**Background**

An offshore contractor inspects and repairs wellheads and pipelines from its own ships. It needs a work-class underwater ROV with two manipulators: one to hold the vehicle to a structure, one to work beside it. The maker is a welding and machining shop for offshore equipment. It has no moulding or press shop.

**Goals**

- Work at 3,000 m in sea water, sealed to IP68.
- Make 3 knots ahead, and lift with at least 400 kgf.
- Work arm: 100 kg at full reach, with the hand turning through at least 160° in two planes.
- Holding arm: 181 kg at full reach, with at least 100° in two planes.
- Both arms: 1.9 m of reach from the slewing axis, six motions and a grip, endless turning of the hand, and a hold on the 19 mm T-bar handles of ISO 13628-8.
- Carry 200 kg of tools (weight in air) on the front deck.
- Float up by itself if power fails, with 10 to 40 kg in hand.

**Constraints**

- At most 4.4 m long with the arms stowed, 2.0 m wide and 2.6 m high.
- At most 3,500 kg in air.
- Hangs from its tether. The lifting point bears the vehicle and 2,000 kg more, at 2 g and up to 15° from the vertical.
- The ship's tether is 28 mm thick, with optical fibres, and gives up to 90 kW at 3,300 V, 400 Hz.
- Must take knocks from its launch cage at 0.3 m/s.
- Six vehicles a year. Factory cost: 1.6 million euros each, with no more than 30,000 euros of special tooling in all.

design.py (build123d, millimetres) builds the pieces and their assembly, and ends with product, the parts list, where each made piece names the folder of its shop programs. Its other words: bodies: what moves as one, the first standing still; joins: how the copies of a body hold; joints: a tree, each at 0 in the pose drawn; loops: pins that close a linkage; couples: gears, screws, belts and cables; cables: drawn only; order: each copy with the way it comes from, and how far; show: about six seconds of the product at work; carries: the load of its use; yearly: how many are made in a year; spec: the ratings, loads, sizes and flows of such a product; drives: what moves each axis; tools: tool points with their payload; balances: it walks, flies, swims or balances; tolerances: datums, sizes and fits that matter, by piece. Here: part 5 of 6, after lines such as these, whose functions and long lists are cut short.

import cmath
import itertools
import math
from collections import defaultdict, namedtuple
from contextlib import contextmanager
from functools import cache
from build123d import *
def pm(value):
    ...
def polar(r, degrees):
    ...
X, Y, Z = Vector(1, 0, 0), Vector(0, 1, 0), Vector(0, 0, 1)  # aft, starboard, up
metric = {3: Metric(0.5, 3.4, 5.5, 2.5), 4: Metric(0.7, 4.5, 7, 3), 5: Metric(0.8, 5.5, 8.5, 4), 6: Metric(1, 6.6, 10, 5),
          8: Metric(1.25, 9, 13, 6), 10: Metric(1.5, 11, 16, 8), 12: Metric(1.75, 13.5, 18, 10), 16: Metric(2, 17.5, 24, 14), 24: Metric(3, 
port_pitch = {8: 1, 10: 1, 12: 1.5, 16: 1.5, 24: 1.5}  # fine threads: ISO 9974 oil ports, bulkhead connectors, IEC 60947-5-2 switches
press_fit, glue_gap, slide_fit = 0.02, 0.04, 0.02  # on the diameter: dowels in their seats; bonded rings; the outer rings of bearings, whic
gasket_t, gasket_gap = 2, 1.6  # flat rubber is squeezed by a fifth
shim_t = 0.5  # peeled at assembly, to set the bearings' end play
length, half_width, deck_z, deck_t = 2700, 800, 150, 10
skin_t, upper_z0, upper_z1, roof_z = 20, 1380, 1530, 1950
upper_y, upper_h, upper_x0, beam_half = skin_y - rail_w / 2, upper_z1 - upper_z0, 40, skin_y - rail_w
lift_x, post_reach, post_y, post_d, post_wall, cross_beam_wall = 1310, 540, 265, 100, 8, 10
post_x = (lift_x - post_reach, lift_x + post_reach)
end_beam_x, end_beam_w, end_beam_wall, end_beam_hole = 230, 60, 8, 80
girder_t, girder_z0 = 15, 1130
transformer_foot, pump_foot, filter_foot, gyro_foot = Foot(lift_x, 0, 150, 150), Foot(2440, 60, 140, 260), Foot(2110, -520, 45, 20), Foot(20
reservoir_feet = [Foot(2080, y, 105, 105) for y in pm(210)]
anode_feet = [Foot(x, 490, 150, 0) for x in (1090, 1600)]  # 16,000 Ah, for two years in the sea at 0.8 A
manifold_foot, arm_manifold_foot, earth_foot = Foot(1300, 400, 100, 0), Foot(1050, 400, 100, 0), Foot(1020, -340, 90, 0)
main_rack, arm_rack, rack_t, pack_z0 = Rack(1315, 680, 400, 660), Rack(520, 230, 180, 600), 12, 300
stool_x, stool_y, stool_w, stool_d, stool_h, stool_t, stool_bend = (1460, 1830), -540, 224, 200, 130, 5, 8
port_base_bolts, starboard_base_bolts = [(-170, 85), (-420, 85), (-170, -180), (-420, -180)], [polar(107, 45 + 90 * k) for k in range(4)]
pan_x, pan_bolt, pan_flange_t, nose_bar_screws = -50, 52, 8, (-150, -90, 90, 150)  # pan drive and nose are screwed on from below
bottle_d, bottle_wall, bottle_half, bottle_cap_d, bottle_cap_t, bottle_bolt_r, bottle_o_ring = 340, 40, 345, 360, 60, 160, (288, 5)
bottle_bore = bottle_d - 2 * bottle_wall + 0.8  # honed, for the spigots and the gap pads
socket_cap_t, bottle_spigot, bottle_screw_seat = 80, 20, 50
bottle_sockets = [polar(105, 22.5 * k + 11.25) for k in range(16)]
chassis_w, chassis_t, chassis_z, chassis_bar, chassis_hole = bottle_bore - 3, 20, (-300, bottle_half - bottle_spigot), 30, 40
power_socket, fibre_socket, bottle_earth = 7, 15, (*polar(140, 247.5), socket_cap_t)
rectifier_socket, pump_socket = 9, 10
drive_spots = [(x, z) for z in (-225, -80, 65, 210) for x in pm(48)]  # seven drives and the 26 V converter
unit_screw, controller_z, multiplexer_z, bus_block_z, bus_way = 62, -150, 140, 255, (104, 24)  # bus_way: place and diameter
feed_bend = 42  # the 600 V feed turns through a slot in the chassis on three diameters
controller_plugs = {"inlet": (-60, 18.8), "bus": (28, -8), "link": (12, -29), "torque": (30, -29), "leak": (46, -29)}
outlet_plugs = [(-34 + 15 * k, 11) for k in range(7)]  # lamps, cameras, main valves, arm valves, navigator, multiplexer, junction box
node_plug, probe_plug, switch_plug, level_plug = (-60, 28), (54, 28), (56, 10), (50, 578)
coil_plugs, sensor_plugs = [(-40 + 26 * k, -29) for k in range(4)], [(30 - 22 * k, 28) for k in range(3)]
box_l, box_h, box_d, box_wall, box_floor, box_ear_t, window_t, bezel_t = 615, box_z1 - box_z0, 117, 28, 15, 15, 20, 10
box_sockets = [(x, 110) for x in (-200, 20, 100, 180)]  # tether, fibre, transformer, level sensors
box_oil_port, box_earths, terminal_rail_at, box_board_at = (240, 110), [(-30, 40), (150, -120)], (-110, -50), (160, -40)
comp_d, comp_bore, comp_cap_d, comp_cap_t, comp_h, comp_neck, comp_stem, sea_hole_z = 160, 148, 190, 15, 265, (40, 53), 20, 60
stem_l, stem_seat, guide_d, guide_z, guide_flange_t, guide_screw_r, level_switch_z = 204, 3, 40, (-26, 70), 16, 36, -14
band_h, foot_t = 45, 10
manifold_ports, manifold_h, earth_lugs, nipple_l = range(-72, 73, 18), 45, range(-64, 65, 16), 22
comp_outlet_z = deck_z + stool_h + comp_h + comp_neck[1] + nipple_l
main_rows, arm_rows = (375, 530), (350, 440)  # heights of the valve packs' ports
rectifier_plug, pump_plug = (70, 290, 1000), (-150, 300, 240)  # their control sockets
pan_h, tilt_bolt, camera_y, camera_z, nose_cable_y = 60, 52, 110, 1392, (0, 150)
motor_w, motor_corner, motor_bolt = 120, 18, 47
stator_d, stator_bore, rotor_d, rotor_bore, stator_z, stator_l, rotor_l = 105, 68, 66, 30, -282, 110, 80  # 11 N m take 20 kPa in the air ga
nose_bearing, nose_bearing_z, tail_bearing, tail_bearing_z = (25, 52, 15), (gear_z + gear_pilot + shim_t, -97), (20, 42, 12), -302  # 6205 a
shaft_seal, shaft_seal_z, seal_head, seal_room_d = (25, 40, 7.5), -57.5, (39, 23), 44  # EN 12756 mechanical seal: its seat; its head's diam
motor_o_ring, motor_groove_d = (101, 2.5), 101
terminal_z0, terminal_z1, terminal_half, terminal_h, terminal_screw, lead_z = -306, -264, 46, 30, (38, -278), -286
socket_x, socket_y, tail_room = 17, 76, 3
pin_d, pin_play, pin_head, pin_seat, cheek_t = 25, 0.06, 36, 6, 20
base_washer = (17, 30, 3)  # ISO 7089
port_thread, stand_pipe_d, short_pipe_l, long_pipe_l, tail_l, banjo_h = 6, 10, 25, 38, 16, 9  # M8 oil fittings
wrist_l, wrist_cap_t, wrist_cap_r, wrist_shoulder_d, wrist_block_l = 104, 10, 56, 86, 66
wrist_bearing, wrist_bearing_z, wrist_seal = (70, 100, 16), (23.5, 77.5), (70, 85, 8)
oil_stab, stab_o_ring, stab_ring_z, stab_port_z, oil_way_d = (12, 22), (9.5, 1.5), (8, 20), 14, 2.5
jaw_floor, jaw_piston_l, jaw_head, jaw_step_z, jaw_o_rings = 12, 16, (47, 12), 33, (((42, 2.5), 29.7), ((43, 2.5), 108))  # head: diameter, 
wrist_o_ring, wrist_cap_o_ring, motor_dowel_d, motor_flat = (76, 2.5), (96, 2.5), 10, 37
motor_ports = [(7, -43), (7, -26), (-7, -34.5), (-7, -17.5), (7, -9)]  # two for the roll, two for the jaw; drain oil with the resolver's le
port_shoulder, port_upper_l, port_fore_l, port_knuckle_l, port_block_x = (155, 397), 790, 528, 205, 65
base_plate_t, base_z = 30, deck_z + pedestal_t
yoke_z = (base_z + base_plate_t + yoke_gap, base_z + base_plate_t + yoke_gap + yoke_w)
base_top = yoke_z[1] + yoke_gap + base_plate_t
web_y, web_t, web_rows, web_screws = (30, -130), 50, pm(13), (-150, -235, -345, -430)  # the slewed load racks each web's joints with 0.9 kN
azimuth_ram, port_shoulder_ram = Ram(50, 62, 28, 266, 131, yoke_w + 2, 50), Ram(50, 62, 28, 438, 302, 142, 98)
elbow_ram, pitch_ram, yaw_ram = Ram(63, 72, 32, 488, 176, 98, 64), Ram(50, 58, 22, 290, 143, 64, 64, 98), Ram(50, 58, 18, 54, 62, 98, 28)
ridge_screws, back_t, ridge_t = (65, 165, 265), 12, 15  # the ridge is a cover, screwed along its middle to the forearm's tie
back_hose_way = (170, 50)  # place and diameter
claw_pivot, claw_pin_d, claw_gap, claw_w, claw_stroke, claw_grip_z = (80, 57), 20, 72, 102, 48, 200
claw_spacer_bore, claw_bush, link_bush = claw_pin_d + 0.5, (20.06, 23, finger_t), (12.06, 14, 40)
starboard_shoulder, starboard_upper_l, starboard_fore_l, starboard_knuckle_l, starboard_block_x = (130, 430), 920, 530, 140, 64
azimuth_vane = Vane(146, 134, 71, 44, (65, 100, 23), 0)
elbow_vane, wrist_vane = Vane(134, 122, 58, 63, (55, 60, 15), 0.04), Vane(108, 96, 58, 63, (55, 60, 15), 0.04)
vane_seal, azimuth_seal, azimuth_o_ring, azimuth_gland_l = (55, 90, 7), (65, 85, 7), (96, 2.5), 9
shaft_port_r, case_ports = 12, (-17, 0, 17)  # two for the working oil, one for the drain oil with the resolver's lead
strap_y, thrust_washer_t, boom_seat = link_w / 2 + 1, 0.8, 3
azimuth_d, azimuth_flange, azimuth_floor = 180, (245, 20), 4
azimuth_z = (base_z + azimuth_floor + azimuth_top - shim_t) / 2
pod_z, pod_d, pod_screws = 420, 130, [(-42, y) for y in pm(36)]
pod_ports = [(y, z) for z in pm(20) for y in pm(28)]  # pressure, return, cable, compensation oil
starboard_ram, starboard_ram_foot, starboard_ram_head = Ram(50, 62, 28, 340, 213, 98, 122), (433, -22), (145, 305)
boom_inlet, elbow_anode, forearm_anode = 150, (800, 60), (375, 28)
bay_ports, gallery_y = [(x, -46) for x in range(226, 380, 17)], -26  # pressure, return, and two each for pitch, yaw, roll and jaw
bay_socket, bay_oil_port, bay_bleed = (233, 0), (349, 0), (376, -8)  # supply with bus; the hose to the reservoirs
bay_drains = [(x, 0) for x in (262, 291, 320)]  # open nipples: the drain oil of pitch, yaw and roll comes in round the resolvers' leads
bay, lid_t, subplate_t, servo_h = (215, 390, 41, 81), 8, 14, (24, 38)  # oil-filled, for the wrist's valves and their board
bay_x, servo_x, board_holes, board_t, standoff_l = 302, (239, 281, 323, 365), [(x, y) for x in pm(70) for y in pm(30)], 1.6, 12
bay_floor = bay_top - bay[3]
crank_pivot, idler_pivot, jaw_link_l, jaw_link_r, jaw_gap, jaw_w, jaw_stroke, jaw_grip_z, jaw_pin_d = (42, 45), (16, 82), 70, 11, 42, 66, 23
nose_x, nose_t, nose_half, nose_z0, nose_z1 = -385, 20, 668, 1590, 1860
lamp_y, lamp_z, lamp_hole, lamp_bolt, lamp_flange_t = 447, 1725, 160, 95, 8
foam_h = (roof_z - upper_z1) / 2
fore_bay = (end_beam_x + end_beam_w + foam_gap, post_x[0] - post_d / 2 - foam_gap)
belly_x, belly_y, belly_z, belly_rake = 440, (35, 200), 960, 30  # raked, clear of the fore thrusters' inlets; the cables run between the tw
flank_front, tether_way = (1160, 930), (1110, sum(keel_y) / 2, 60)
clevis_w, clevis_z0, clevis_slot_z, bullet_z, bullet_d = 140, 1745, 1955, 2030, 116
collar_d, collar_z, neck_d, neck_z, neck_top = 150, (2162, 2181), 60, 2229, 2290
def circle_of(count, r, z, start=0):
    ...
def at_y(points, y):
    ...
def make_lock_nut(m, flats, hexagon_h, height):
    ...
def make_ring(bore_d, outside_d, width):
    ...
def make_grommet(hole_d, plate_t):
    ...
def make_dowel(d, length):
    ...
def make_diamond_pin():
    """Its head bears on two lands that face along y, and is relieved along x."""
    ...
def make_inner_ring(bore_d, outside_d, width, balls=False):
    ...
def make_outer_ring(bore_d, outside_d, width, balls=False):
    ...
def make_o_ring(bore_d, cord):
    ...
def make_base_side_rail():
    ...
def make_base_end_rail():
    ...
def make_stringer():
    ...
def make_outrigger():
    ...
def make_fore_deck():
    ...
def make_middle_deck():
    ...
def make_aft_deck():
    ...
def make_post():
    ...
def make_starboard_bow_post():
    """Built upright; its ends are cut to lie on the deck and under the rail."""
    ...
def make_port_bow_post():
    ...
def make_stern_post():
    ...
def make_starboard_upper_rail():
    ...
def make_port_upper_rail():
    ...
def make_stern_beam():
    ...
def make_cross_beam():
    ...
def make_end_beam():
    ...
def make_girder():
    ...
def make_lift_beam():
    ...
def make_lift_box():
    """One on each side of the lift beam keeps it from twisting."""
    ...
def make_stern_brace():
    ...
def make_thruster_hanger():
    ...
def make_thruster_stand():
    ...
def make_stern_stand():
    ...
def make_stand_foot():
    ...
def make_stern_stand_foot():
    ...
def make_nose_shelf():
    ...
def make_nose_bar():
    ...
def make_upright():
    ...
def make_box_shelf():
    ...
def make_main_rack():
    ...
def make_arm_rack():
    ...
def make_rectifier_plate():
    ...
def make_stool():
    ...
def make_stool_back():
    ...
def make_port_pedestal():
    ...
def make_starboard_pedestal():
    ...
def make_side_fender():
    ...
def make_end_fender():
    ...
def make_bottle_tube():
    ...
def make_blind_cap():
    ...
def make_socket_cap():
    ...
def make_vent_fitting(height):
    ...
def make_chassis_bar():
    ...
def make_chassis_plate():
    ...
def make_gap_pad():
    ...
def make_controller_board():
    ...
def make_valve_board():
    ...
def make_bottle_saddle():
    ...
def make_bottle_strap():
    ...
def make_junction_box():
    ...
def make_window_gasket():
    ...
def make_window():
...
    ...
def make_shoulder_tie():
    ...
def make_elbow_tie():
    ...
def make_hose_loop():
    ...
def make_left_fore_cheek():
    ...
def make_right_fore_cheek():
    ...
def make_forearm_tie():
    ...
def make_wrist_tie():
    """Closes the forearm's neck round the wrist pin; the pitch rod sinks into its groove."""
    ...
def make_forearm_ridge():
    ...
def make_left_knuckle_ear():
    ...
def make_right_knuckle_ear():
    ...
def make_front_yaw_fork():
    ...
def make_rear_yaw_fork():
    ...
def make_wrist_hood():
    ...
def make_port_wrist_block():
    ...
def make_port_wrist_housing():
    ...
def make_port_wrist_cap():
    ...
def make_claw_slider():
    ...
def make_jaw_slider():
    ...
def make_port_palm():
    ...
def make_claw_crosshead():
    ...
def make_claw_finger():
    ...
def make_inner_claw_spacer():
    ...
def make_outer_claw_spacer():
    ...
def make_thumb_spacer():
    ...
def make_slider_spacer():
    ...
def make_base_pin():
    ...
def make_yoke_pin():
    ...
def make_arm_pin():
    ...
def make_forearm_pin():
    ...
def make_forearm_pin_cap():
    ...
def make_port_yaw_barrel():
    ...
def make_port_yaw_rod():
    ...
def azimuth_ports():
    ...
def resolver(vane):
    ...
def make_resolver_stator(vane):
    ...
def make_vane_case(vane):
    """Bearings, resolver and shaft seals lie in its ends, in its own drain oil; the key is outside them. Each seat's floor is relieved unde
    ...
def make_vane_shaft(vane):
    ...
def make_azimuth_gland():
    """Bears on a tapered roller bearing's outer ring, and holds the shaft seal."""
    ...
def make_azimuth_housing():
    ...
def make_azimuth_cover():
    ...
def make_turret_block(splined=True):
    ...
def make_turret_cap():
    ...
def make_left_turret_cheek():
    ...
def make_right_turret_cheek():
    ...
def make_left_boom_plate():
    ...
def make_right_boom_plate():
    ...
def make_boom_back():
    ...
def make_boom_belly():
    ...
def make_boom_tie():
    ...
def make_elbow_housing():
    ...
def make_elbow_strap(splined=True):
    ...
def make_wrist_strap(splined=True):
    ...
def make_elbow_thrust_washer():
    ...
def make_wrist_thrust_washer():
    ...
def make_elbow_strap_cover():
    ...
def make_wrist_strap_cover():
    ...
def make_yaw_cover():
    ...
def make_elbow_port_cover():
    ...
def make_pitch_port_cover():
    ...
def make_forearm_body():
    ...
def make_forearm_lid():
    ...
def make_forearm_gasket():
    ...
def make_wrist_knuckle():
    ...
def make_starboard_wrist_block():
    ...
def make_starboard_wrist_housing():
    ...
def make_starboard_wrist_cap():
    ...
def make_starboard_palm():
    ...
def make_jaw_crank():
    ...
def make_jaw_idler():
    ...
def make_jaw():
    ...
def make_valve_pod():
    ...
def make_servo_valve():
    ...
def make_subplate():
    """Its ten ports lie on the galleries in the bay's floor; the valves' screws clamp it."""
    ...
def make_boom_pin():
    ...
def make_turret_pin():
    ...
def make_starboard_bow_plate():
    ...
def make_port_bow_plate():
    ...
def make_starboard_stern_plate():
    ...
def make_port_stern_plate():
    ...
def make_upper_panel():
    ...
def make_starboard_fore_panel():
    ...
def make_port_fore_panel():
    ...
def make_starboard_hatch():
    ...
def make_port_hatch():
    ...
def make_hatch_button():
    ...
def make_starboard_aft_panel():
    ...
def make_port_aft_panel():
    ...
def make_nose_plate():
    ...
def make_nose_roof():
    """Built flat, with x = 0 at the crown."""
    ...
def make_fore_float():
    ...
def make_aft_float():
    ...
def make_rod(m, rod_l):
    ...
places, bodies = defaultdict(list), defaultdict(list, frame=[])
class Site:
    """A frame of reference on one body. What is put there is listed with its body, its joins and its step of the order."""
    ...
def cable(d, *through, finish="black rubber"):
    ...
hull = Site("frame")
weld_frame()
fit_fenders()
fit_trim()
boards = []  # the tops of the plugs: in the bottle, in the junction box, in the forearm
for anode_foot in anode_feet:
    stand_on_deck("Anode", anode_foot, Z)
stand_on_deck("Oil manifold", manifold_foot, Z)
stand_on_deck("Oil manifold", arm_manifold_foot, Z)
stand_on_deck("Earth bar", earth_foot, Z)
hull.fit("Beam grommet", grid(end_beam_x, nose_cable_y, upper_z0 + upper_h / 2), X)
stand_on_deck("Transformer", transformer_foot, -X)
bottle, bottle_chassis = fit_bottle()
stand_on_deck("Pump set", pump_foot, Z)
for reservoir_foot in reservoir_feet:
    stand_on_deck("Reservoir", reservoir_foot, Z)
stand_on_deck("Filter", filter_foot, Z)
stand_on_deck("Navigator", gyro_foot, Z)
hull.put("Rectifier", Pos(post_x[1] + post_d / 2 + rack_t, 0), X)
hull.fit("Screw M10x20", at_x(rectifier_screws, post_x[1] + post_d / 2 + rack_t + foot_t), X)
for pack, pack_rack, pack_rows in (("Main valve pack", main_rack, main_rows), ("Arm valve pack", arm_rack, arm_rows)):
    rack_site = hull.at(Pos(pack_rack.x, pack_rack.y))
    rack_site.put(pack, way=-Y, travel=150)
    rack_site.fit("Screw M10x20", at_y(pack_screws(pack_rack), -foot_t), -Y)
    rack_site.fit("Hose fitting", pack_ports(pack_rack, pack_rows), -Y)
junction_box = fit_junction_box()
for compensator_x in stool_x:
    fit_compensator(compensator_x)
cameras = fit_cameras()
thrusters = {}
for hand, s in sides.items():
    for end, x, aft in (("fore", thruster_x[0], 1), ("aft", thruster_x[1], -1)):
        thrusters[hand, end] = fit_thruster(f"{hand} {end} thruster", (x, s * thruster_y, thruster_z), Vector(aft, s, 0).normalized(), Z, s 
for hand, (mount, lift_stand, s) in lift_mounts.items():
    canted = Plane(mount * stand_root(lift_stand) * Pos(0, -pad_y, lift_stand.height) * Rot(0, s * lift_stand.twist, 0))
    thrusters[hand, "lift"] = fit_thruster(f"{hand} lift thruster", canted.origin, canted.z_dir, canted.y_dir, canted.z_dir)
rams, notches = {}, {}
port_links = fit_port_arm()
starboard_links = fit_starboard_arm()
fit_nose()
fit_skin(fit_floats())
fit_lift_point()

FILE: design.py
def lay_power():
    via = hull.via
    tether, fibre, feed, sensors = [junction_box.via((*p, -20), Z) for p in box_sockets]
    rectifier_x = post_x[1] + post_d / 2 + rack_t + 70
    down = [via((tether_way[0], -tether_way[1], z), -Z) for z in (upper_z1 + foam_h, girder_z0 - 30)]
    # The tether's core; from the neck up it is the ship's, and isn't drawn.
    cable(20, via((lift_x, 0, neck_top), -Z), via((lift_x, 0, clevis_slot_z), -Z), via((lift_x - 70, 0, 1890), -X), via((lift_x - 115, 0, 1888), -X), *down, via((900, -370, 720), (-1, -1, -1)), tether)
    cable(18, via((lift_x - 90, -30, 670), -X), via((1020, -300, 680), -Y), feed)
    cable(24, via((lift_x + 90, 30, 670), X), via((1835, -150, 1000), Z), via((1835, -150, 1170), Z), via((1910, -150, 1250), X), via((rectifier_x, -150, 1135), -Z))
    cable(18, via((rectifier_x, 0, 1135), Z), via((2080, 0, 1220), X), via((2230, 0, 900), -Z), via((2230, 0, 520), -Z), via((pump_foot.x - 150, 0, 400), X))
    cable(22, via((rectifier_x, 150, 1135), Z), via((1910, 150, 1250), -X), via((1835, 150, 1150), -Z), via((1680, 250, 1000), Y), via((1560, 540, 960), -X), plug(power_socket))
    cable(10, plug(15, out=True), via((1110, 470, 860), -X), via((1020, 200, 780), -Y), via((900, -380, 690), -Y), fibre)
    outlets = [via((x, stool_y, comp_outlet_z), Z) for x in stool_x]
    tee = via((stool_x[0] - 30, -450, 675), (-1, 2, 0))
    cable(10, outlets[0], tee, via((1250, -420, 678), -X), junction_box.via((*box_oil_port, -nipple_l), Z))
    cable(10, tee, via((1520, -370, 700), X), via((1900, -370, 780), (1, 0, 1)), via((rectifier_x, -290, 900), Y))
    cable(10, outlets[1], via((stool_x[1] - 50, -470, 660), (-1, 1, 0)), via((1680, -385, 480), -Z), via((1620, -320, 175), Y), via((1520, 250, 200), Y), manifold(8, -Z))
    cable(10, via((reservoir_feet[1].x - 98, reservoir_feet[1].y, 300), -X), via((1850, 130, 280), -X), via((1500, 290, 260), (-2, 1, 0)), manifold(8, -Z, arm_manifold_foot))
    cable(10, manifold(0, Z, arm_manifold_foot), via((900, 440, 420), -X), via((690, 390, 620), (-1, -1, 0)), via((660, 240, 640), -Y), via((660, 170, arm_rack.top - 50), -Z))
    cable(6, manifold(5, Z, arm_manifold_foot), via((1070, 520, 660), (0, 1, 1)), via((1070, 630, main_rack.top - 50), -Z))
    for x in stool_x:
        cable(4, via((x, stool_y + guide_d / 2 + nipple_l, deck_z + stool_h + level_switch_z), Y), via((x - 40, -470, 255), -X), via((x - 140, -470, 255), -X),
              via((x - 230, -400, 330), (-1, 0, 0.5)), via((1230, -420, 560), (-1, 0, 1)), via((1110, -470, 660), -X), sensors)
    for foot in reservoir_feet:
        level_sensor = via((foot.x + level_plug[0], foot.y, deck_z + level_plug[1]), Z)
        cable(6, level_sensor, via((foot.x + 20, foot.y * 0.6, 760), (-1, -foot.y / 100, 0)), via((1950, foot.y / 20, 500), -Z), via((1700, -120, 200), (-1, -0.5, 0)),
              via((1250, -430, 230), (-1, 0, 0.5)), via((1080, -480, 560), Z), sensors)
    cases = ([junction_box.via((*box_earths[1], -1), Z)],
             [via((1100, -100, 400), Y), via((1130, 440, 700), Y), bottle.via((*bottle_earth[:2], bottle_half + socket_cap_t + 1), -Z)],
             [via((lift_x - 145, 0, 260), X)],
             [via((1600, -340, 260), X), via((rectifier_x, -340, 600), Z), via((rectifier_x, -200, 865), Z)],
             [via((1600, -360, 240), X), via((2200, -370, 240), X), via((pump_foot.x - 150, -250, 390), X)],
             [via((920, 0, 230), Y), via((910, 400, 230), Y), via((anode_feet[0].x - anode_feet[0].dx - 15, anode_feet[0].y, deck_z + foot_t), -Z)],
             [via((1100, 0, 230), Y), via((1400, 300, 230), (1, 1, 0)), via((anode_feet[1].x - anode_feet[1].dx - 15, anode_feet[1].y, deck_z + foot_t), -Z)],
             [via((800, -400, 260), -X), port_links[0].via((port_base_bolts[3][0] - 14, port_base_bolts[3][1], base_z + base_plate_t + 3), (1, 0, -1))],
             [via((880, 0, 200), Y), via((700, 390, 200), -X), starboard_links[0].via((starboard_base_bolts[1][0] - 14, starboard_base_bolts[1][1], base_z + azimuth_flange[1] + 3), (1, 0, -1))])
    for x, run in zip(earth_lugs, cases):
        cable(7, via((earth_foot.x + x, earth_foot.y, deck_z + 2 * foot_t), Z), *run, finish="green rubber")


def manifold(port, way, foot=manifold_foot):
    return hull.via((foot.x + manifold_ports[port], foot.y, deck_z + manifold_h), way)


def plug(socket, out=False):
    return bottle.via((*bottle_sockets[socket], bottle_half + socket_cap_t + 20), Z if out else -Z)


def between_floats(y, z):
    return [hull.via((x, y, z), -X) for x in (fore_bay[1] + 20, belly_x - 10)]

def lay_thruster_cables():
    """Three phases with earth, the Hall sensors' wires, and beside them the hose that keeps the motor full of oil."""
    via, high = hull.via, upper_z0 - 45
    routes = {
        ("starboard", "fore"): (0, [via((1000, 420, 1090), -X), via((770, 360, 1320), -X), via((300, 240, high), -X)]),
        ("port", "fore"): (1, [via((1090, 500, 1040), -X), via((950, 265, 1070), -Y), *between_floats(-16, 1085), via((370, -110, 1290), (-1, -2, 2)), via((300, -240, high), (-1, -1, 0))]),
        ("starboard", "lift"): (2, [via((1020, 440, 1115), -X), via((770, 335, 1355), -X), via((300, 400, 1355), -X)]),
        ("port", "lift"): (3, [via((1100, 460, 1090), -X), via((1000, 265, 1095), -Y), *between_floats(-16, 1115), via((400, -110, 1320), (-0.3, -2, 2)), via((300, -400, 1355), (-2, -1, 0))]),
        ("stern", "lift"): (4, [via((1520, 460, 1090), X), via((1620, 265, 1095), -Y), via((1780, 80, 1095), X), via((1850, 70, 1230), Z), via((1980, 60, 1355), X), via((2350, 17, high), X)]),
        ("starboard", "aft"): (5, [via((1600, 450, 1100), X), via((1790, 400, 1100), X), via((1980, 340, high), X), via((2500, 240, high), X)]),
        ("port", "aft"): (6, [via((1500, 500, 1030), X), via((1570, 265, 1070), -Y), via((1780, -60, 1085), X), via((1850, -70, 1230), Z), via((1980, -80, 1355), X), via((2500, -240, high), X)]),
    }
    for key, (socket, route) in routes.items():
        motor, terminal = thrusters[key], thrusters[key].at(Pos(0, gasket_gap))
        beside = [[body, [x, y, z - 11], way] for body, (x, y, z), way in route]
        cable(6, manifold(socket + 1, Z), via((manifold_foot.x + 2 * manifold_ports[socket + 1], 510, 760), Z), *beside,
              motor.via((0, 130, terminal_z0 - 60), Z), motor.via((0, 125, terminal_z1 + nipple_l), Z), terminal.via((0, socket_y, terminal_z1 + nipple_l), -Z))
        split = motor.via((0, socket_y + 10, terminal_z0 - 90), Z)
        cable(14, plug(socket, out=True), *route, split, terminal.via((socket_x, socket_y, terminal_z0 - 20), Z))
        cable(8, split, terminal.via((-socket_x, socket_y, terminal_z0 - 20), Z))
        for d, x, lane in ((4.5, socket_x, 1.5), (2.5, -socket_x, -2.4)):
            cable(d, terminal.via((x, socket_y, terminal_z0 + 11), Z), motor.via((lane, motor_w / 2, lead_z), -Y), motor.via((lane, stator_d / 2, lead_z), -Y), motor.via((lane, 45, stator_z), (0, -1, 1)))


def lay_bottle_loom():
    """600 V (red) from the bus block to each unit; RS485 and safe torque off (blue) from drive to drive; 26 V and a data line of its own to each instrument's socket."""
    via = bottle_chassis.via

    def socket(k):
        return [bottle.via((*bottle_sockets[k], z), -Z) for z in (bottle_half + socket_cap_t - 11, chassis_z[1] - 5)]

    def terminal(k, along, way):
        return via((drive_spots[k][0], 80, drive_spots[k][1] + along), way)

    def controller(spot):
        return boards[0].via((*spot, 0), -Z)

    def multiplexer(z, way):
        return via((0, -chassis_t - 60, multiplexer_z + z), way)

    for k in range(7):
        lane = 54 - 18 * k
        cable(8, *socket(k), via((lane, 96, 280), -Z), via((lane, 96, drive_spots[k + 1][1] + 60), -Z), terminal(k + 1, 30, -Y))
    cable(14, *socket(power_socket), via((-bus_way[0], 10 - feed_bend, chassis_z[1] - 5 - feed_bend), -Y), via((-50, -88, bus_block_z + 15), (4, 0, -1)),
          via((0, -chassis_t - 50, bus_block_z), (4, 3, -1)), finish="red rubber")
    for k, (x, z) in enumerate(drive_spots):
        s, (a, b) = math.copysign(1, x), polar(5.5, 45 + 90 * (k // 2))
        cable(7, via((s * (12 + 8 * (k // 2)), -chassis_t - 50, bus_block_z), (s, -1, 0)), *[via((s * bus_way[0] + a, y, bus_block_z + b), Y) for y in (-chassis_t, 0)],
              *[via((s * 98, 22 + 8 * (k // 2), along), -Z) for along in range(bus_block_z - 30, z + 30, -60)],
              via((s * 98, 30 + 8 * (k // 2), z), (0, 1, -1)), via((s * 80, 79, z), (-s, 0.5, 0)), terminal(k, 0, (-s, -1, 0)), finish="red rubber")
    chain = (1, 3, 2, 4, 5, 7, 6)
    for a, b in zip(chain, chain[1:]):
        onward = 2 * Z * (drive_spots[a][0] == drive_spots[b][0])
        cable(3, terminal(a, -26, onward + Y), terminal(b, -34, onward - Y), finish="blue rubber")
    for d, x, unit, along, name in ((8, -3, 0, 30, "inlet"), (3, 2, 1, -34, "bus"), (3, 5, 1, -38, "torque")):
        cable(d, terminal(unit, along, Y), via((x / 2, 88, -150), Z), via((x / 2, 60, -10), (0, -2, 1)), via((x, -chassis_t, 0), -Y), via((5 * x, -70, -70), -Z), controller(controller_plugs[name]))
    for k, spot in zip((14, 13, 11, 12, 8, fibre_socket, rectifier_socket, pump_socket), outlet_plugs[:5] + 3 * outlet_plugs[6:]):
        cable(4, *socket(k), via((spot[0], -110, 230), -Z), via((spot[0], -100, -50), -Z), boards[0].via((*spot, 25), -Z), controller(spot))
    for k, z in zip((13, 12, 11, pump_socket, rectifier_socket, 8, fibre_socket), range(36, -1, -6)):
        cable(4, *socket(k), via((bottle_sockets[k][0] / 4, -95, bus_block_z - 20), -Z), multiplexer(z, Y), finish="blue rubber")
    cable(3, *socket(fibre_socket), via((40, -90, bus_block_z - 20), -Z), multiplexer(-7, Y), finish="yellow rubber")  # the fibre
    cable(3, *socket(pump_socket), via((-50, -105, 230), -Z), via((-20, -105, -60), -Z), boards[0].via((*controller_plugs["torque"], 25), -Z), controller(controller_plugs["torque"]), finish="blue rubber")
    for z, spot in ((-15, outlet_plugs[5]), (-30, controller_plugs["link"])):
        cable(4, multiplexer(z, -Y), via((30 - z, -95, -60), -Z), controller(spot))
    cable(2, bottle.via((0, -bottle_bore / 2, controller_z), Y), controller(controller_plugs["leak"]))  # its bare ends are the leak probe


def lay_box_loom():
    """The tether's cores and fibre part at the terminal rail."""
    via, (rail_x, rail_y) = junction_box.via, terminal_rail_at
    for d, spot, x in zip((12, 4, 12), box_sockets, (-78, 78, 26)):
        cable(d, via((*spot, 11), Z), via((rail_x + x, rail_y + 45, box_floor + 45), -Y))
    cable(5, via((*box_earths[0], box_floor + 1), Z), via((rail_x + 90, rail_y + 45, box_floor + 30), -Y), finish="green rubber")
    cable(4, via((*box_sockets[1], 11), Z), boards[1].via((*node_plug, 0), -Z))
    for spot in (*sensor_plugs[:2], switch_plug):
        cable(3, via((*box_sockets[3], 11), Z), boards[1].via((*spot, 0), -Z))
    cable(2, boards[1].via((*probe_plug, 0), Z), via((250, box_wall - box_h / 2, 50), -Y))


def lay_instrument_cables():
    via = hull.via
    cable(10, plug(8, out=True), via((1700, 600, 700), (1, 0, -1)), via((gyro_foot.x, gyro_foot.y, deck_z + 255), -Z))
    cable(10, plug(rectifier_socket, out=True), via((1480, 560, 850), X), via((1850, 430, 930), X),
          via(Vector(rectifier_plug) + Vector(post_x[1] + post_d / 2 + rack_t, nipple_l), -Y))
    cable(10, plug(pump_socket, out=True), via((1460, 550, 790), X), via((1850, 390, 640), (2, 0, -1)), via((2170, 375, 450), (2, -0.5, -1)),
          via(Vector(pump_plug) + Vector(pump_foot.x - nipple_l, pump_foot.y, deck_z), X))
    cable(12, plug(11, out=True), via((1380, 630, main_rack.top - 50), -Z))
    cable(12, plug(12, out=True), via((1000, 480, 720), -X), via((680, 330, 700), (-1, -1, 0)), via((600, 170, arm_rack.top - 50), -Z))
    for socket, y in zip((13, 14), nose_cable_y):
        nose = via((end_beam_x - 30, y, upper_z0 + upper_h / 2), -X)
        cable(12, plug(socket, out=True), via((1050, 520, 880 + y / 4), -X), via((890, 265, 960 + y / 4), -Y), *between_floats(y / 8, 1180 + y / 8),
              via((365, y * 0.8, 1370), (-0.3, y / 400, 1)), via((290, y, upper_z0 + upper_h / 2), -X), nose)
        for s in pm(1):
            if y:
                cable(8, nose, via((100, s * 120 + 70, 1500), (-1, s, 0)), via((-150, s * 250, 1510), (-2, s, 0)), via((-235, s * 385, 1590), Z), via((-222, s * 410, 1690), (0.2, s * 0.5, 1)), via((nose_x + nose_t + 140, s * lamp_y, lamp_z), -X))
            else:
                slack = [via((150, s * 15, 1400), -Z), via((150, s * 20, 1310), (0, s * 0.5, -1)), via((170, s * 110, 1315), (0, s * 0.4, 1))]  # a hanging loop, for pan and tilt
                cable(8, nose, *slack, cameras.via((115, s * camera_y, 0), -X))
        if not y:
            cable(8, nose, via((pan_x + 45, 0, upper_z1 - 30), -X))
            cable(8, nose, via((135, 0, 1400), (-1, 0, -4)), via((85, 0, 1335), -X), Site("camera pan").via((pan_x + 38, 0, camera_z), -X))


def lay_hydraulics():
    via, inlet_x = hull.via, pump_foot.x - 120
    main, arm = [[Vector(p) + Vector(rack.x, rack.y - 30) for p in pack_ports(rack, rows)] for rack, rows in ((main_rack, main_rows), (arm_rack, arm_rows))]
    cable(26, via((2080, -110, 200), Y), via((2080, 110, 200), Y))
    cable(26, via((2130, -295, 260), (1, -1.7, 0)), via((inlet_x - 10, -500, 360), X))
    cable(16, via((inlet_x, -490, 490), -X), via((filter_foot.x + 105, filter_foot.y - 85, 490), -X))
    cable(16, via((filter_foot.x - 55, filter_foot.y - 85, 490), -X), via((2000, -470, 400), (0, 1, -1)), via((1800, -360, 200), -X), via((1690, 0, 175), Y), via(main[-2], Y))
    cable(16, via(main[-1], -Y), via((1760, 400, 300), (1, 0, -1)), via((1950, 370, 220), X), via((2030, 295, 220), (1, -1.7, 0)))
    for k in (0, 1):
        cable(12, via(main[k], -Y), via((930 - 30 * k, 200, 250), -Y), via((780, -20 + 30 * k, 260 + 60 * k), -X), via(arm[k - 2], Y))
    return main, arm


def to_wrist_motor(block, face_x, reach, ports):
    """Tails from where a bundle parts to the motor's stand pipes; gives that place."""
    fork = block.via((face_x - 75 + 12 * ports[0], -motor_flat - reach - 65, 0), (1, 1, 0))
    for x, z in (motor_ports[k] for k in ports):
        cable(5, fork, block.via((face_x + z, -motor_flat - reach - tail_l, -x), Y))
    return fork


def lay_port_hoses(ports):
    """A twin hose for each function, from the main valve pack over the yoke and up the arm. They cross the axes of azimuth, shoulder and elbow, and so keep their length."""
    base, yoke, upper, fore, knuckle, block = port_links

    def to_base(k):
        twin = hull.via((1000 + 14 * k, 300, 240 + 14 * k), (-1, -1, 0))
        cable(8, hull.via(ports[3 + 2 * k], -Y), twin)
        return [hull.via(ports[2 + 2 * k], -Y), twin, hull.via((900, -60 - 14 * k, 175), -X), hull.via((640, -150 - 14 * k, 300), (-1, -1, 1))]

    def over_lid(k):
        return base.via((-370 - 18 * k, -185, base_top + 25), (2, 2, 0.5))

    def over_yoke(k):
        z = base_top - 4 + 13 * k
        return [over_lid(k), base.via((-150, -10, z), (3, 1, 0)), yoke.via((0, 0, z), (2, -3, 0)), yoke.via((45, -100 - 10 * k, z - 8 * k), (1, -1, -0.5))]

    def past_shoulder(k):
        return upper.via((0, -84 - 14 * k, 0), (1, 0, -4))

    cable(12, *to_base(0), *[base.via((-300, web_y[1] + y, sum(yoke_z) / 2), Y) for y in (-70, 0)], rams["Port azimuth"].via((50, 0, 31), -Z))
    cable(12, *to_base(1), *over_yoke(1), yoke.via((115, -120, 300), (1, 0, -2)), *[rams["Port shoulder"].via(*spot) for spot in (((0, -120, 0), -Z), ((70, -50, -85), (1, 3, 0)), ((90, 0, -31), Z))])
    cable(12, *to_base(2), *over_yoke(2), past_shoulder(2), upper.via((155, -110, 20), (1, 0, 2)), upper.via((188, -55, 115), Y), upper.via((178, -8, 62), -Z),
          upper.via((174, -30, 10), (0.2, -0.4, -1)), upper.via((215, -40, -22), X), rams["Port elbow"].via((45, 0, -34), (0, 2, 1)))
    wrist = [to_wrist_motor(block, port_block_x + wrist_block_l, long_pipe_l, group) for group in ((0, 1, 4), (2, 3))]
    cable(6, manifold(2, Z, arm_manifold_foot), hull.via((1070, 300, 310), (-1, -1, 0)))  # the wrist's drain hose joins those of its roll
    for k, end in enumerate((rams["Port pitch"].via((60, 0, -25), Z), rams["Port yaw"].via((0, -25, 0), Y), *wrist), 3):
        z = 14 * k - 70
        run = [*to_base(k), *over_yoke(k), past_shoulder(k), upper.via((260, -80, z), X), upper.via((560, -80, z), X),
               upper.via((port_upper_l, -112 - z, 0), (1, 0, -2.5))]
        if k == 3:
            cable(12, *run, fore.via((220, -88, -40), (1, 0, -0.6)), fore.via((305, -50, -100), Y), end)
        else:
            cable(12, *run, fore.via((180, -82, z), X), fore.via((420, -90, z - 20), X), knuckle.via((50, -135, z) if k == 4 else (120, -235, z), X), end)


def to_vane(joint):
    """Tails from the notch in a port cover to the three banjos under it; gives the place outside."""
    notch, first = notches[joint], 3 * list(notches).index(joint)
    for lane, place in zip(circle_of(3, 3.2, 0, 90), places["Banjo"][first:first + 3]):
        eye = (notch.place.inverse() * place * Pos(0, 0, banjo_h / 2)).position
        cable(5, *[notch.via((lane[0], y, lane[1]), -Y) for y in (50, 20)], notch.via(eye + 7 * X, -X))
    return notch.via((0, 50, 0), -Y)


def lay_starboard_hoses(ports):
    """Pressure, return, drain and compensation oil, and 26 V with RS485: to the pod, along the upper arm to the valves in the forearm, and on to the wrist.

    They cross the axes of azimuth, shoulder and elbow, and so keep their length; those of the azimuth's vane and of the wrist have loops of slack."""
    base, turret, upper, fore, knuckle, block = starboard_links
    oil, sockets = at_y(bay_ports, -strap_y - tail_l), at_y([bay_socket, *bay_drains, bay_oil_port], -strap_y - 20)
    starts = [hull.via(port, -Y) for port in ports[:2]] + [hull.via((x, arm_rack.y - 60, arm_rack.top - 50), Z) for x in (410, 450)]

    def past_shoulder(outlet, k):
        y = -92 - 12 * k
        return [turret.via((*outlet, pod_z + 63), Z), turret.via((outlet[0] + 55, y + 15, 520), (2, -1, -2)), upper.via((0, y, 0), (1, 0, -0.7))]

    for k, (d, start, (y, z), end) in enumerate(zip((10, 10, 8, 10), starts, pod_ports, (*oil[:2], sockets[0], sockets[-1]))):
        lane = 11 * k - 30
        cable(d, start, *[hull.via((330, 30, 420 + 80 * k), -X)] * (k < 2), hull.via((290, 200, 620 + 15 * k), (-1, 1, 0)), base.via((0, 0, 630 + 15 * k), (-1, -2, 0)),
              turret.via((-220 + z, y, 500), -Z), turret.via((-150, y, pod_z + z), X))
        cable(d, *past_shoulder((-75, lane + 14), k + 1), upper.via((200, -80, 70 + lane), X), upper.via((690, -80, 70 + lane), X),
              upper.via((starboard_upper_l, -120 - 11 * k, 0), -Z), fore.via((160, -140, lane), X), fore.via(end, Y))
    for z in case_ports:
        cable(5, turret.via((-100 + z, 0, pod_z - 65), -Z), turret.via((-140, 0, 318 - z), -X), *[base.via((-265, y, height), way) for y, height, way in ((35, 318 - z, -X), (-35, azimuth_z + z, X))],
              base.via((azimuth_ports()[0][0] - short_pipe_l - tail_l, 0, azimuth_z + z), X))
    cable(10, *past_shoulder((-25, 0), 0), upper.via((100, -88, 75), (1, 0.6, 1.6)), upper.via((boom_inlet + 25, -12, 105), (1, 0.8, -0.9)), upper.via((boom_inlet + 90, 0, 55), (1, 0, -0.3)),
          rams["Starboard shoulder"].via((60, 0, -31), Z))
    cable(11, *past_shoulder((-105, 0), 5), upper.via((200, -80, 88), X), upper.via((690, -80, 88), X),
          upper.via((starboard_upper_l + 60, -95, 60), (1, 0, -1)), to_vane("elbow"))
    runs = ([to_vane("pitch")], [fore.via((520, -150, -40), X), knuckle.via((110, -155, -165), X), to_vane("yaw")],
            *([fore.via((520, -160, z - 45), (1, 0, -0.5)), knuckle.via((75, -180, z - 175), X), knuckle.via((145, -175, z - 70), (0.7, 0, 1)), to_wrist_motor(block, starboard_block_x + wrist_block_l, short_pipe_l, group)] for z, group in ((0, (0, 1, 4)), (15, (2, 3)))))
    for k, run in enumerate(runs):
        bundle = fore.via((350 + 28 * k, -125, -70 + 16 * k), X)
        for start in oil[2 + 2 * k:4 + 2 * k] + sockets[1:4][k:k + 1]:
            cable(5, fore.via(start, -Y), bundle)
        cable(11, bundle, *run)
    for (x, z), start, spot in zip([bay_socket, *bay_drains], (11, *3 * [-nipple_l]), [node_plug, *sensor_plugs[::-1]]):
        cable(3, fore.via((x, start - strap_y, z), Y), fore.via((x, -bay[2], z), Y), boards[2].via((*spot, 0), -Z))
    for x, spot in zip(servo_x, coil_plugs):
        cable(3, boards[2].via((*spot, 0), Z), fore.via((x, 8, bay_floor + subplate_t + servo_h[1] - 4), -Y))
    cable(2, boards[2].via((*probe_plug, 0), Z), fore.via((bay[1] - 15, 10 - bay[2], bay_floor + subplate_t), -Z))


lay_power()
lay_thruster_cables()
lay_bottle_loom()
lay_box_loom()
lay_instrument_cables()
main_ports, arm_ports = lay_hydraulics()
lay_port_hoses(main_ports)
lay_starboard_hoses(arm_ports)


def male(m, start, end):
    return [{"male": True, "d": m, "pitch": metric[m].pitch, "from": list(start), "to": list(end)}]


def female(m, points, out, depth):
    return [{"male": False, "d": m, "pitch": metric[m].pitch, "from": list(p), "to": list(Vector(p) - out * depth)} for p in points]


def fitting_thread(m, thread_l):
    return fine(True, m, port_pitch[m], (0, 0, 0), (0, 0, -thread_l))


def port_threads(m, points, out, depth):
    return [{**thread, "pitch": port_pitch[m]} for thread in female(m, points, out, depth)]


def fine(is_male, d, pitch, start, end):
    return [{"male": is_male, "d": d, "pitch": pitch, "from": list(start), "to": list(end)}]


def copies(piece, part):
    return [place * part for place in places[piece]]


if __name__ == "__main__":
    assembly = Compound(children=[
        *copies("Base side rail", make_base_side_rail()),  # Base side rail
        *copies("Base end rail", make_base_end_rail()),  # Base end rail
        *copies("Stringer", make_stringer()),  # Stringer
        *copies("Outrigger", make_outrigger()),  # Outrigger
        *copies("Fore deck", make_fore_deck()),  # Fore deck
        *copies("Middle deck", make_middle_deck()),  # Middle deck
        *copies("Aft deck", make_aft_deck()),  # Aft deck
        *copies("Post", make_post()),  # Post
        *copies("Starboard bow post", make_starboard_bow_post()),  # Starboard bow post
        *copies("Port bow post", make_port_bow_post()),  # Port bow post
        *copies("Stern post", make_stern_post()),  # Stern post
        *copies("Starboard upper rail", make_starboard_upper_rail()),  # Starboard upper rail
        *copies("Port upper rail", make_port_upper_rail()),  # Port upper rail
        *copies("Stern beam", make_stern_beam()),  # Stern beam
        *copies("Cross beam", make_cross_beam()),  # Cross beam
        *copies("End beam", make_end_beam()),  # End beam
        *copies("Girder", make_girder()),  # Girder
        *copies("Lift beam", make_lift_beam()),  # Lift beam
        *copies("Lift box", make_lift_box()),  # Lift box
        *copies("Stern brace", make_stern_brace()),  # Stern brace
        *copies("Thruster hanger", make_thruster_hanger()),  # Thruster hanger
        *copies("Thruster stand", make_thruster_stand()),  # Thruster stand
        *copies("Stand foot", make_stand_foot()),  # Stand foot
        *copies("Stern stand", make_stern_stand()),  # Stern stand
        *copies("Stern stand foot", make_stern_stand_foot()),  # Stern stand foot
        *copies("Nose shelf", make_nose_shelf()),  # Nose shelf
        *copies("Nose bar", make_nose_bar()),  # Nose bar
        *copies("Upright", make_upright()),  # Upright
        *copies("Box shelf", make_box_shelf()),  # Box shelf
        *copies("Main rack", make_main_rack()),  # Main rack
        *copies("Arm rack", make_arm_rack()),  # Arm rack
        *copies("Rectifier plate", make_rectifier_plate()),  # Rectifier plate
        *copies("Stool", make_stool()),  # Stool
        *copies("Stool back", make_stool_back()),  # Stool back
        *copies("Port pedestal", make_port_pedestal()),  # Port pedestal
        *copies("Starboard pedestal", make_starboard_pedestal()),  # Starboard pedestal
        *copies("Side fender", make_side_fender()),  # Side fender
        *copies("End fender", make_end_fender()),  # End fender
        *copies("Bottle tube", make_bottle_tube()),  # Bottle tube
        *copies("Blind cap", make_blind_cap()),  # Blind cap
        *copies("Socket cap", make_socket_cap()),  # Socket cap
        *copies("Chassis bar", make_chassis_bar()),  # Chassis bar
        *copies("Chassis plate", make_chassis_plate()),  # Chassis plate
        *copies("Gap pad", make_gap_pad()),  # Gap pad
        *copies("Controller board", make_controller_board()),  # Controller board
        *copies("Valve board", make_valve_board()),  # Valve board
        *copies("Bottle saddle", make_bottle_saddle()),  # Bottle saddle
        *copies("Bottle strap", make_bottle_strap()),  # Bottle strap
        *copies("Junction box", make_junction_box()),  # Junction box
        *copies("Window gasket", make_window_gasket()),  # Window gasket
        *copies("Window", make_window()),  # Window
        *copies("Window bezel", make_window_bezel()),  # Window bezel
        *copies("Compensator barrel", make_compensator_barrel()),  # Compensator barrel
        *copies("Compensator base", make_compensator_base()),  # Compensator base
        *copies("Compensator head", make_compensator_head()),  # Compensator head
        *copies("Compensator piston", make_compensator_piston()),  # Compensator piston
        *copies("Level stem", make_level_stem()),  # Level stem
        *copies("Stem guide", make_stem_guide()),  # Stem guide
        *copies("Compensator band", make_compensator_band()),  # Compensator band
        *copies("Diaphragm", make_diaphragm()),  # Diaphragm
        *copies("Level switch", make_level_switch()),  # Level switch
        *copies("Compensator spring", make_compensator_spring()),  # Compensator spring
        *copies("Standoff", make_standoff()),  # Standoff
        *copies("Transformer", make_transformer()),  # Transformer
        *copies("Pump set", make_pump_set()),  # Pump set
        *copies("Filter", make_filter()),  # Filter
        *copies("Reservoir", make_reservoir()),  # Reservoir
        *copies("Navigator", make_navigator()),  # Navigator
        *copies("Anode", make_anode()),  # Anode
        *copies("Trim weight", make_trim_weight()),  # Trim weight
        *copies("Button anode", make_button_anode()),  # Button anode
        *copies("Hose fitting", make_hose_fitting()),  # Hose fitting
        *copies("Small fitting", make_stand_pipe(0)),  # Small fitting
        *copies("Short stand pipe", make_stand_pipe(short_pipe_l)),  # Short stand pipe
        *copies("Long stand pipe", make_stand_pipe(long_pipe_l)),  # Long stand pipe
        *copies("Banjo", make_banjo()),  # Banjo
        *copies("Oil nipple", make_oil_nipple()),  # Oil nipple
        *copies("Oil plug", make_oil_plug()),  # Oil plug
        *copies("Oil manifold", make_oil_manifold()),  # Oil manifold
        *copies("Earth bar", make_earth_bar()),  # Earth bar
        *copies("Earth lug", make_ring(6.4, 12, 1.5)),  # Earth lug
        *copies("Beam grommet", make_grommet(end_beam_hole, end_beam_wall)),  # Beam grommet
        *copies("Rectifier", make_rectifier()),  # Rectifier
        *copies("Main valve pack", make_valve_pack(main_rack, main_rows)),  # Main valve pack
        *copies("Arm valve pack", make_valve_pack(arm_rack, arm_rows)),  # Arm valve pack
        *copies("Thruster drive", make_module(70)),  # Thruster drive
        *copies("Converter", make_module(70)),  # Converter
        *copies("Multiplexer", make_module(50)),  # Multiplexer
        *copies("Bus block", make_module(40)),  # Bus block
        *copies("Fill plug", make_window_plug(50)),  # Fill plug
        *copies("Relief valve", make_window_plug(64)),  # Relief valve
        *copies("Bleed plug", make_window_plug(34)),  # Bleed plug
        *copies("Terminal rail", make_terminal_rail()),  # Terminal rail
        *copies("Pan drive", make_pan_drive()),  # Pan drive
        *copies("Pan flange", make_pan_flange()),  # Pan flange
        *copies("Tilt drive", make_tilt_drive()),  # Tilt drive
        *copies("Tilt shaft", make_tilt_shaft()),  # Tilt shaft
        *copies("Camera", make_camera()),  # Camera
        *copies("Compensator rod", make_rod(8, comp_h + 25)),  # Compensator rod
        *copies("Nut M8", make_lock_nut(8, 13, 6.8, 9.2)),  # Nut M8
        *copies("Bottle O ring", make_o_ring(*bottle_o_ring)),  # Bottle O ring
        *copies("Vacuum plug", make_vent_fitting(10)),  # Vacuum plug
        *copies("Bottle relief valve", make_vent_fitting(24)),  # Bottle relief valve
        *copies("Duct", make_duct()),  # Duct
        *copies("Spider", make_spider()),  # Spider
        *copies("Propeller", make_propeller()),  # Propeller
        *copies("Spinner", make_spinner()),  # Spinner
        *copies("Motor housing", make_motor_housing()),  # Motor housing
        *copies("Output cone", make_output_cone()),  # Output cone
        *copies("Motor cap", make_motor_cap()),  # Motor cap
        *copies("Thruster shaft", make_thruster_shaft()),  # Thruster shaft
        *copies("Rotor shaft", make_rotor_shaft()),  # Rotor shaft
        *copies("Bearing spacer", make_bearing_spacer()),  # Bearing spacer
        *copies("Terminal block", make_terminal_block()),  # Terminal block
        *copies("Terminal gasket", make_terminal_gasket()),  # Terminal gasket
        *copies("Shaft key", make_shaft_key()),  # Shaft key
        *copies("Connector", make_connector(16, 21, 11)),  # Connector
        *copies("Power connector", make_connector(24, 30, 15)),  # Power connector
        *copies("Fibre connector", make_connector(16, 21, 11)),  # Fibre connector
        *copies("High-voltage connector", make_connector(24, 32, 15)),  # High-voltage connector
        *copies("Motor shim", make_ring(34, 41.8, shim_t)),  # Motor shim
        *copies("Nose shim", make_ring(45, 51.8, shim_t)),  # Nose shim
        *copies("Thruster stator", make_ring(stator_bore, stator_d - glue_gap, stator_l)),  # Thruster stator
        *copies("Thruster rotor", make_ring(rotor_bore, rotor_d, rotor_l)),  # Thruster rotor
        *copies("Gear ring", make_gear_ring()),  # Gear ring
        *copies("Gear carrier", make_gear_carrier()),  # Gear carrier
        *copies("Gear sun", make_gear_sun()),  # Gear sun
        *copies("Nose bearing inner ring", make_inner_ring(*nose_bearing)),  # Nose bearing inner ring
        *copies("Nose bearing outer ring", make_outer_ring(*nose_bearing)),  # Nose bearing outer ring
        *copies("Tail bearing inner ring", make_inner_ring(*tail_bearing)),  # Tail bearing inner ring
        *copies("Tail bearing outer ring", make_outer_ring(*tail_bearing)),  # Tail bearing outer ring
        *copies("Shaft seal", make_ring(shaft_seal[0] + 1.5, *shaft_seal[1:])),  # Shaft seal
        *copies("Shaft seal head", make_shaft_seal_head()),  # Shaft seal head
        *copies("Motor O ring", make_o_ring(*motor_o_ring)),  # Motor O ring
        *copies("Pin cap", make_pin_cap()),  # Pin cap
        *copies("Stub pin", make_stub_pin()),  # Stub pin
        *copies("Pivot bush", make_pivot_bush()),  # Pivot bush
        *copies("Claw bush", make_ring(*claw_bush)),  # Claw bush
        *copies("Link bush", make_ring(*link_bush)),  # Link bush
        *copies("Vane bush", make_ring(elbow_vane.bearing[0] + pin_play, *elbow_vane.bearing[1:])),  # Vane bush
        *copies("Wrist spindle", make_wrist_spindle()),  # Wrist spindle
        *copies("Crosshead", make_crosshead()),  # Crosshead
        *copies("Wrist motor", make_wrist_motor()),  # Wrist motor
        *copies("Wrist motor shaft", make_wrist_motor_shaft()),  # Wrist motor shaft
        *copies("Jaw cylinder", make_jaw_cylinder(claw_stroke)),  # Jaw cylinder
        *copies("Jaw piston", make_jaw_piston()),  # Jaw piston
        *copies("Short jaw cylinder", make_jaw_cylinder(jaw_stroke)),  # Short jaw cylinder
        *copies("Short jaw piston", make_jaw_piston()),  # Short jaw piston
        *copies("Arm shim", make_ring(88, 99.8, shim_t)),  # Arm shim

        *copies("Azimuth shim", make_ring(88, azimuth_vane.outside - 0.2, shim_t)),  # Azimuth shim
        *copies("Wrist bearing inner ring", make_inner_ring(*wrist_bearing, balls=True)),  # Wrist bearing inner ring
        *copies("Wrist bearing outer ring", make_outer_ring(*wrist_bearing, balls=True)),  # Wrist bearing outer ring
        *copies("Wrist seal", make_ring(*wrist_seal)),  # Wrist seal
        *copies("Joint seal", make_ring(vane_seal[0], vane_seal[1] + slide_fit, vane_seal[2])),  # Joint seal
        *copies("Azimuth seal", make_ring(*azimuth_seal)),  # Azimuth seal
        *copies("Wrist O ring", make_o_ring(*wrist_o_ring)),  # Wrist O ring
        *copies("Wrist cap O ring", make_o_ring(*wrist_cap_o_ring)),  # Wrist cap O ring
        *copies("Jaw foot O ring", make_o_ring(*jaw_o_rings[0][0])),  # Jaw foot O ring
        *copies("Jaw head O ring", make_o_ring(*jaw_o_rings[1][0])),  # Jaw head O ring
        *copies("Stem O ring", make_o_ring(*stab_o_ring)),  # Stem O ring
        *copies("Azimuth O ring", make_o_ring(*azimuth_o_ring)),  # Azimuth O ring
        *copies("Washer M16", make_ring(*base_washer)),  # Washer M16
        *copies("Dowel 6x20", make_dowel(6, 20)),  # Dowel 6x20
        *copies("Dowel 10x20", make_dowel(10, 20)),  # Dowel 10x20
        *copies("Diamond pin 10x23", make_diamond_pin()),  # Diamond pin 10x23
        *copies("Dowel 10x40", make_dowel(10, 40)),  # Dowel 10x40
        *copies("Dowel 12x65", make_dowel(12, 65)),  # Dowel 12x65
        *copies("Dowel 12x70", make_dowel(12, 70)),  # Dowel 12x70
        *copies("Dowel 16x50", make_dowel(16, 50)),  # Dowel 16x50
        *copies("Dowel 16x90", make_dowel(16, 90)),  # Dowel 16x90
        *copies("Dowel 16x160", make_dowel(16, 160)),  # Dowel 16x160
        *copies("Dowel 16x180", make_dowel(16, 180)),  # Dowel 16x180
        *copies("Dowel 20x100", make_dowel(20, 100)),  # Dowel 20x100
        *copies("Port base plate", make_port_base_plate()),  # Port base plate
        *copies("Port base lid", make_port_base_lid()),  # Port base lid
        *copies("Port base web", make_port_base_web()),  # Port base web
        *copies("Hose guard", make_hose_guard()),  # Hose guard
        *copies("Yoke block", make_yoke_block()),  # Yoke block
        *copies("Left yoke cheek", make_left_yoke_cheek()),  # Left yoke cheek
        *copies("Right yoke cheek", make_right_yoke_cheek()),  # Right yoke cheek
        *copies("Left upper cheek", make_left_upper_cheek()),  # Left upper cheek
        *copies("Right upper cheek", make_right_upper_cheek()),  # Right upper cheek
        *copies("Upper arm back", make_upper_arm_back()),  # Upper arm back
        *copies("Shoulder tie", make_shoulder_tie()),  # Shoulder tie
        *copies("Elbow tie", make_elbow_tie()),  # Elbow tie
        *copies("Hose loop", make_hose_loop()),  # Hose loop
        *copies("Left fore cheek", make_left_fore_cheek()),  # Left fore cheek
        *copies("Right fore cheek", make_right_fore_cheek()),  # Right fore cheek
        *copies("Forearm tie", make_forearm_tie()),  # Forearm tie
        *copies("Wrist tie", make_wrist_tie()),  # Wrist tie
        *copies("Forearm ridge", make_forearm_ridge()),  # Forearm ridge
        *copies("Left knuckle ear", make_left_knuckle_ear()),  # Left knuckle ear
        *copies("Right knuckle ear", make_right_knuckle_ear()),  # Right knuckle ear
        *copies("Front yaw fork", make_front_yaw_fork()),  # Front yaw fork
        *copies("Rear yaw fork", make_rear_yaw_fork()),  # Rear yaw fork
        *copies("Wrist hood", make_wrist_hood()),  # Wrist hood
        *copies("Port wrist block", make_port_wrist_block()),  # Port wrist block
        *copies("Port wrist housing", make_port_wrist_housing()),  # Port wrist housing
        *copies("Port wrist cap", make_port_wrist_cap()),  # Port wrist cap
        *copies("Port palm", make_port_palm()),  # Port palm
        *copies("Claw crosshead", make_claw_crosshead()),  # Claw crosshead
        *copies("Claw finger", make_claw_finger()),  # Claw finger
        *copies("Inner claw spacer", make_inner_claw_spacer()),  # Inner claw spacer
        *copies("Outer claw spacer", make_outer_claw_spacer()),  # Outer claw spacer
        *copies("Thumb spacer", make_thumb_spacer()),  # Thumb spacer
        *copies("Slider spacer", make_slider_spacer()),  # Slider spacer
        *copies("Jaw slider", make_jaw_slider()),  # Jaw slider
        *copies("Claw slider", make_claw_slider()),  # Claw slider
        *copies("Base pin", make_base_pin()),  # Base pin
        *copies("Yoke pin", make_yoke_pin()),  # Yoke pin
        *copies("Arm pin", make_arm_pin()),  # Arm pin
        *copies("Forearm pin", make_forearm_pin()),  # Forearm pin
        *copies("Forearm pin cap", make_forearm_pin_cap()),  # Forearm pin cap
        *copies("Port yaw barrel", make_port_yaw_barrel()),  # Port yaw barrel
        *copies("Port yaw rod", make_port_yaw_rod()),  # Port yaw rod
        *copies("Arm grommet", make_grommet(back_hose_way[1], back_t)),  # Arm grommet
        *copies("Port azimuth barrel", make_barrel(azimuth_ram)),  # Port azimuth barrel
        *copies("Port azimuth rod", make_ram_rod(azimuth_ram)),  # Port azimuth rod
        *copies("Port shoulder barrel", make_barrel(port_shoulder_ram)),  # Port shoulder barrel
        *copies("Port shoulder rod", make_ram_rod(port_shoulder_ram)),  # Port shoulder rod
        *copies("Port elbow barrel", make_barrel(elbow_ram)),  # Port elbow barrel
        *copies("Port elbow rod", make_ram_rod(elbow_ram)),  # Port elbow rod
        *copies("Port pitch barrel", make_barrel(pitch_ram)),  # Port pitch barrel
        *copies("Port pitch rod", make_ram_rod(pitch_ram)),  # Port pitch rod
        *copies("Azimuth housing", make_azimuth_housing()),  # Azimuth housing
        *copies("Azimuth cover", make_azimuth_cover()),  # Azimuth cover
        *copies("Azimuth gland", make_azimuth_gland()),  # Azimuth gland
        *copies("Turret block", make_turret_block()),  # Turret block
        *copies("Turret cap", make_turret_cap()),  # Turret cap
        *copies("Left turret cheek", make_left_turret_cheek()),  # Left turret cheek
        *copies("Right turret cheek", make_right_turret_cheek()),  # Right turret cheek
        *copies("Left boom plate", make_left_boom_plate()),  # Left boom plate
        *copies("Right boom plate", make_right_boom_plate()),  # Right boom plate
        *copies("Boom back", make_boom_back()),  # Boom back
        *copies("Boom belly", make_boom_belly()),  # Boom belly
        *copies("Boom tie", make_boom_tie()),  # Boom tie
        *copies("Elbow housing", make_elbow_housing()),  # Elbow housing
        *copies("Elbow strap", make_elbow_strap()),  # Elbow strap
        *copies("Wrist strap", make_wrist_strap()),  # Wrist strap
        *copies("Elbow thrust washer", make_elbow_thrust_washer()),  # Elbow thrust washer
        *copies("Wrist thrust washer", make_wrist_thrust_washer()),  # Wrist thrust washer
        *copies("Elbow strap cover", make_elbow_strap_cover()),  # Elbow strap cover
        *copies("Wrist strap cover", make_wrist_strap_cover()),  # Wrist strap cover
        *copies("Yaw cover", make_yaw_cover()),  # Yaw cover
        *copies("Elbow port cover", make_elbow_port_cover()),  # Elbow port cover
        *copies("Pitch port cover", make_pitch_port_cover()),  # Pitch port cover
        *copies("Forearm body", make_forearm_body()),  # Forearm body
        *copies("Forearm lid", make_forearm_lid()),  # Forearm lid
        *copies("Forearm gasket", make_forearm_gasket()),  # Forearm gasket
        *copies("Wrist knuckle", make_wrist_knuckle()),  # Wrist knuckle
        *copies("Starboard wrist block", make_starboard_wrist_block()),  # Starboard wrist block
        *copies("Starboard wrist housing", make_starboard_wrist_housing()),  # Starboard wrist housing
        *copies("Starboard wrist cap", make_starboard_wrist_cap()),  # Starboard wrist cap
        *copies("Starboard palm", make_starboard_palm()),  # Starboard palm
        *copies("Jaw crank", make_jaw_crank()),  # Jaw crank
        *copies("Jaw idler", make_jaw_idler()),  # Jaw idler
        *copies("Jaw", make_jaw()),  # Jaw
        *copies("Valve pod", make_valve_pod()),  # Valve pod
        *copies("Servo valve", make_servo_valve()),  # Servo valve
        *copies("Subplate", make_subplate()),  # Subplate
        *copies("Starboard shoulder barrel", make_barrel(starboard_ram)),  # Starboard shoulder barrel
        *copies("Starboard shoulder rod", make_ram_rod(starboard_ram)),  # Starboard shoulder rod
        *copies("Azimuth actuator", make_vane_case(azimuth_vane)),  # Azimuth actuator
        *copies("Azimuth actuator shaft", make_vane_shaft(azimuth_vane)),  # Azimuth actuator shaft
        *copies("Azimuth bearing inner ring", make_inner_ring(*azimuth_vane.bearing)),  # Azimuth bearing inner ring
        *copies("Azimuth resolver rotor", make_inner_ring(*resolver(azimuth_vane))),  # Azimuth resolver rotor
        *copies("Azimuth bearing outer ring", make_outer_ring(*azimuth_vane.bearing)),  # Azimuth bearing outer ring
        *copies("Azimuth resolver stator", make_resolver_stator(azimuth_vane)),  # Azimuth resolver stator
        *copies("Elbow actuator", make_vane_case(elbow_vane)),  # Elbow actuator
        *copies("Elbow actuator shaft", make_vane_shaft(elbow_vane)),  # Elbow actuator shaft
        *copies("Elbow resolver rotor", make_inner_ring(*resolver(elbow_vane))),  # Elbow resolver rotor
        *copies("Elbow resolver stator", make_resolver_stator(elbow_vane)),  # Elbow resolver stator
        *copies("Knuckle actuator", make_vane_case(wrist_vane)),  # Knuckle actuator
        *copies("Knuckle actuator shaft", make_vane_shaft(wrist_vane)),  # Knuckle actuator shaft
        *copies("Knuckle resolver rotor", make_inner_ring(*resolver(wrist_vane))),  # Knuckle resolver rotor
        *copies("Knuckle resolver stator", make_resolver_stator(wrist_vane)),  # Knuckle resolver stator
        *copies("Boom pin", make_boom_pin()),  # Boom pin
        *copies("Turret pin", make_turret_pin()),  # Turret pin
        *copies("Starboard bow plate", make_starboard_bow_plate()),  # Starboard bow plate
        *copies("Port bow plate", make_port_bow_plate()),  # Port bow plate
        *copies("Starboard stern plate", make_starboard_stern_plate()),  # Starboard stern plate
        *copies("Port stern plate", make_port_stern_plate()),  # Port stern plate
        *copies("Upper panel", make_upper_panel()),  # Upper panel
        *copies("Starboard fore panel", make_starboard_fore_panel()),  # Starboard fore panel
        *copies("Port fore panel", make_port_fore_panel()),  # Port fore panel
        *copies("Starboard hatch", make_starboard_hatch()),  # Starboard hatch
        *copies("Port hatch", make_port_hatch()),  # Port hatch
        *copies("Hatch button", make_hatch_button()),  # Hatch button
        *copies("Starboard aft panel", make_starboard_aft_panel()),  # Starboard aft panel
        *copies("Port aft panel", make_port_aft_panel()),  # Port aft panel
        *copies("Nose plate", make_nose_plate()),  # Nose plate
        *copies("Nose roof", make_nose_roof()),  # Nose roof
        *copies("Fore float", make_fore_float()),  # Fore float
        *copies("Aft float", make_aft_float()),  # Aft float
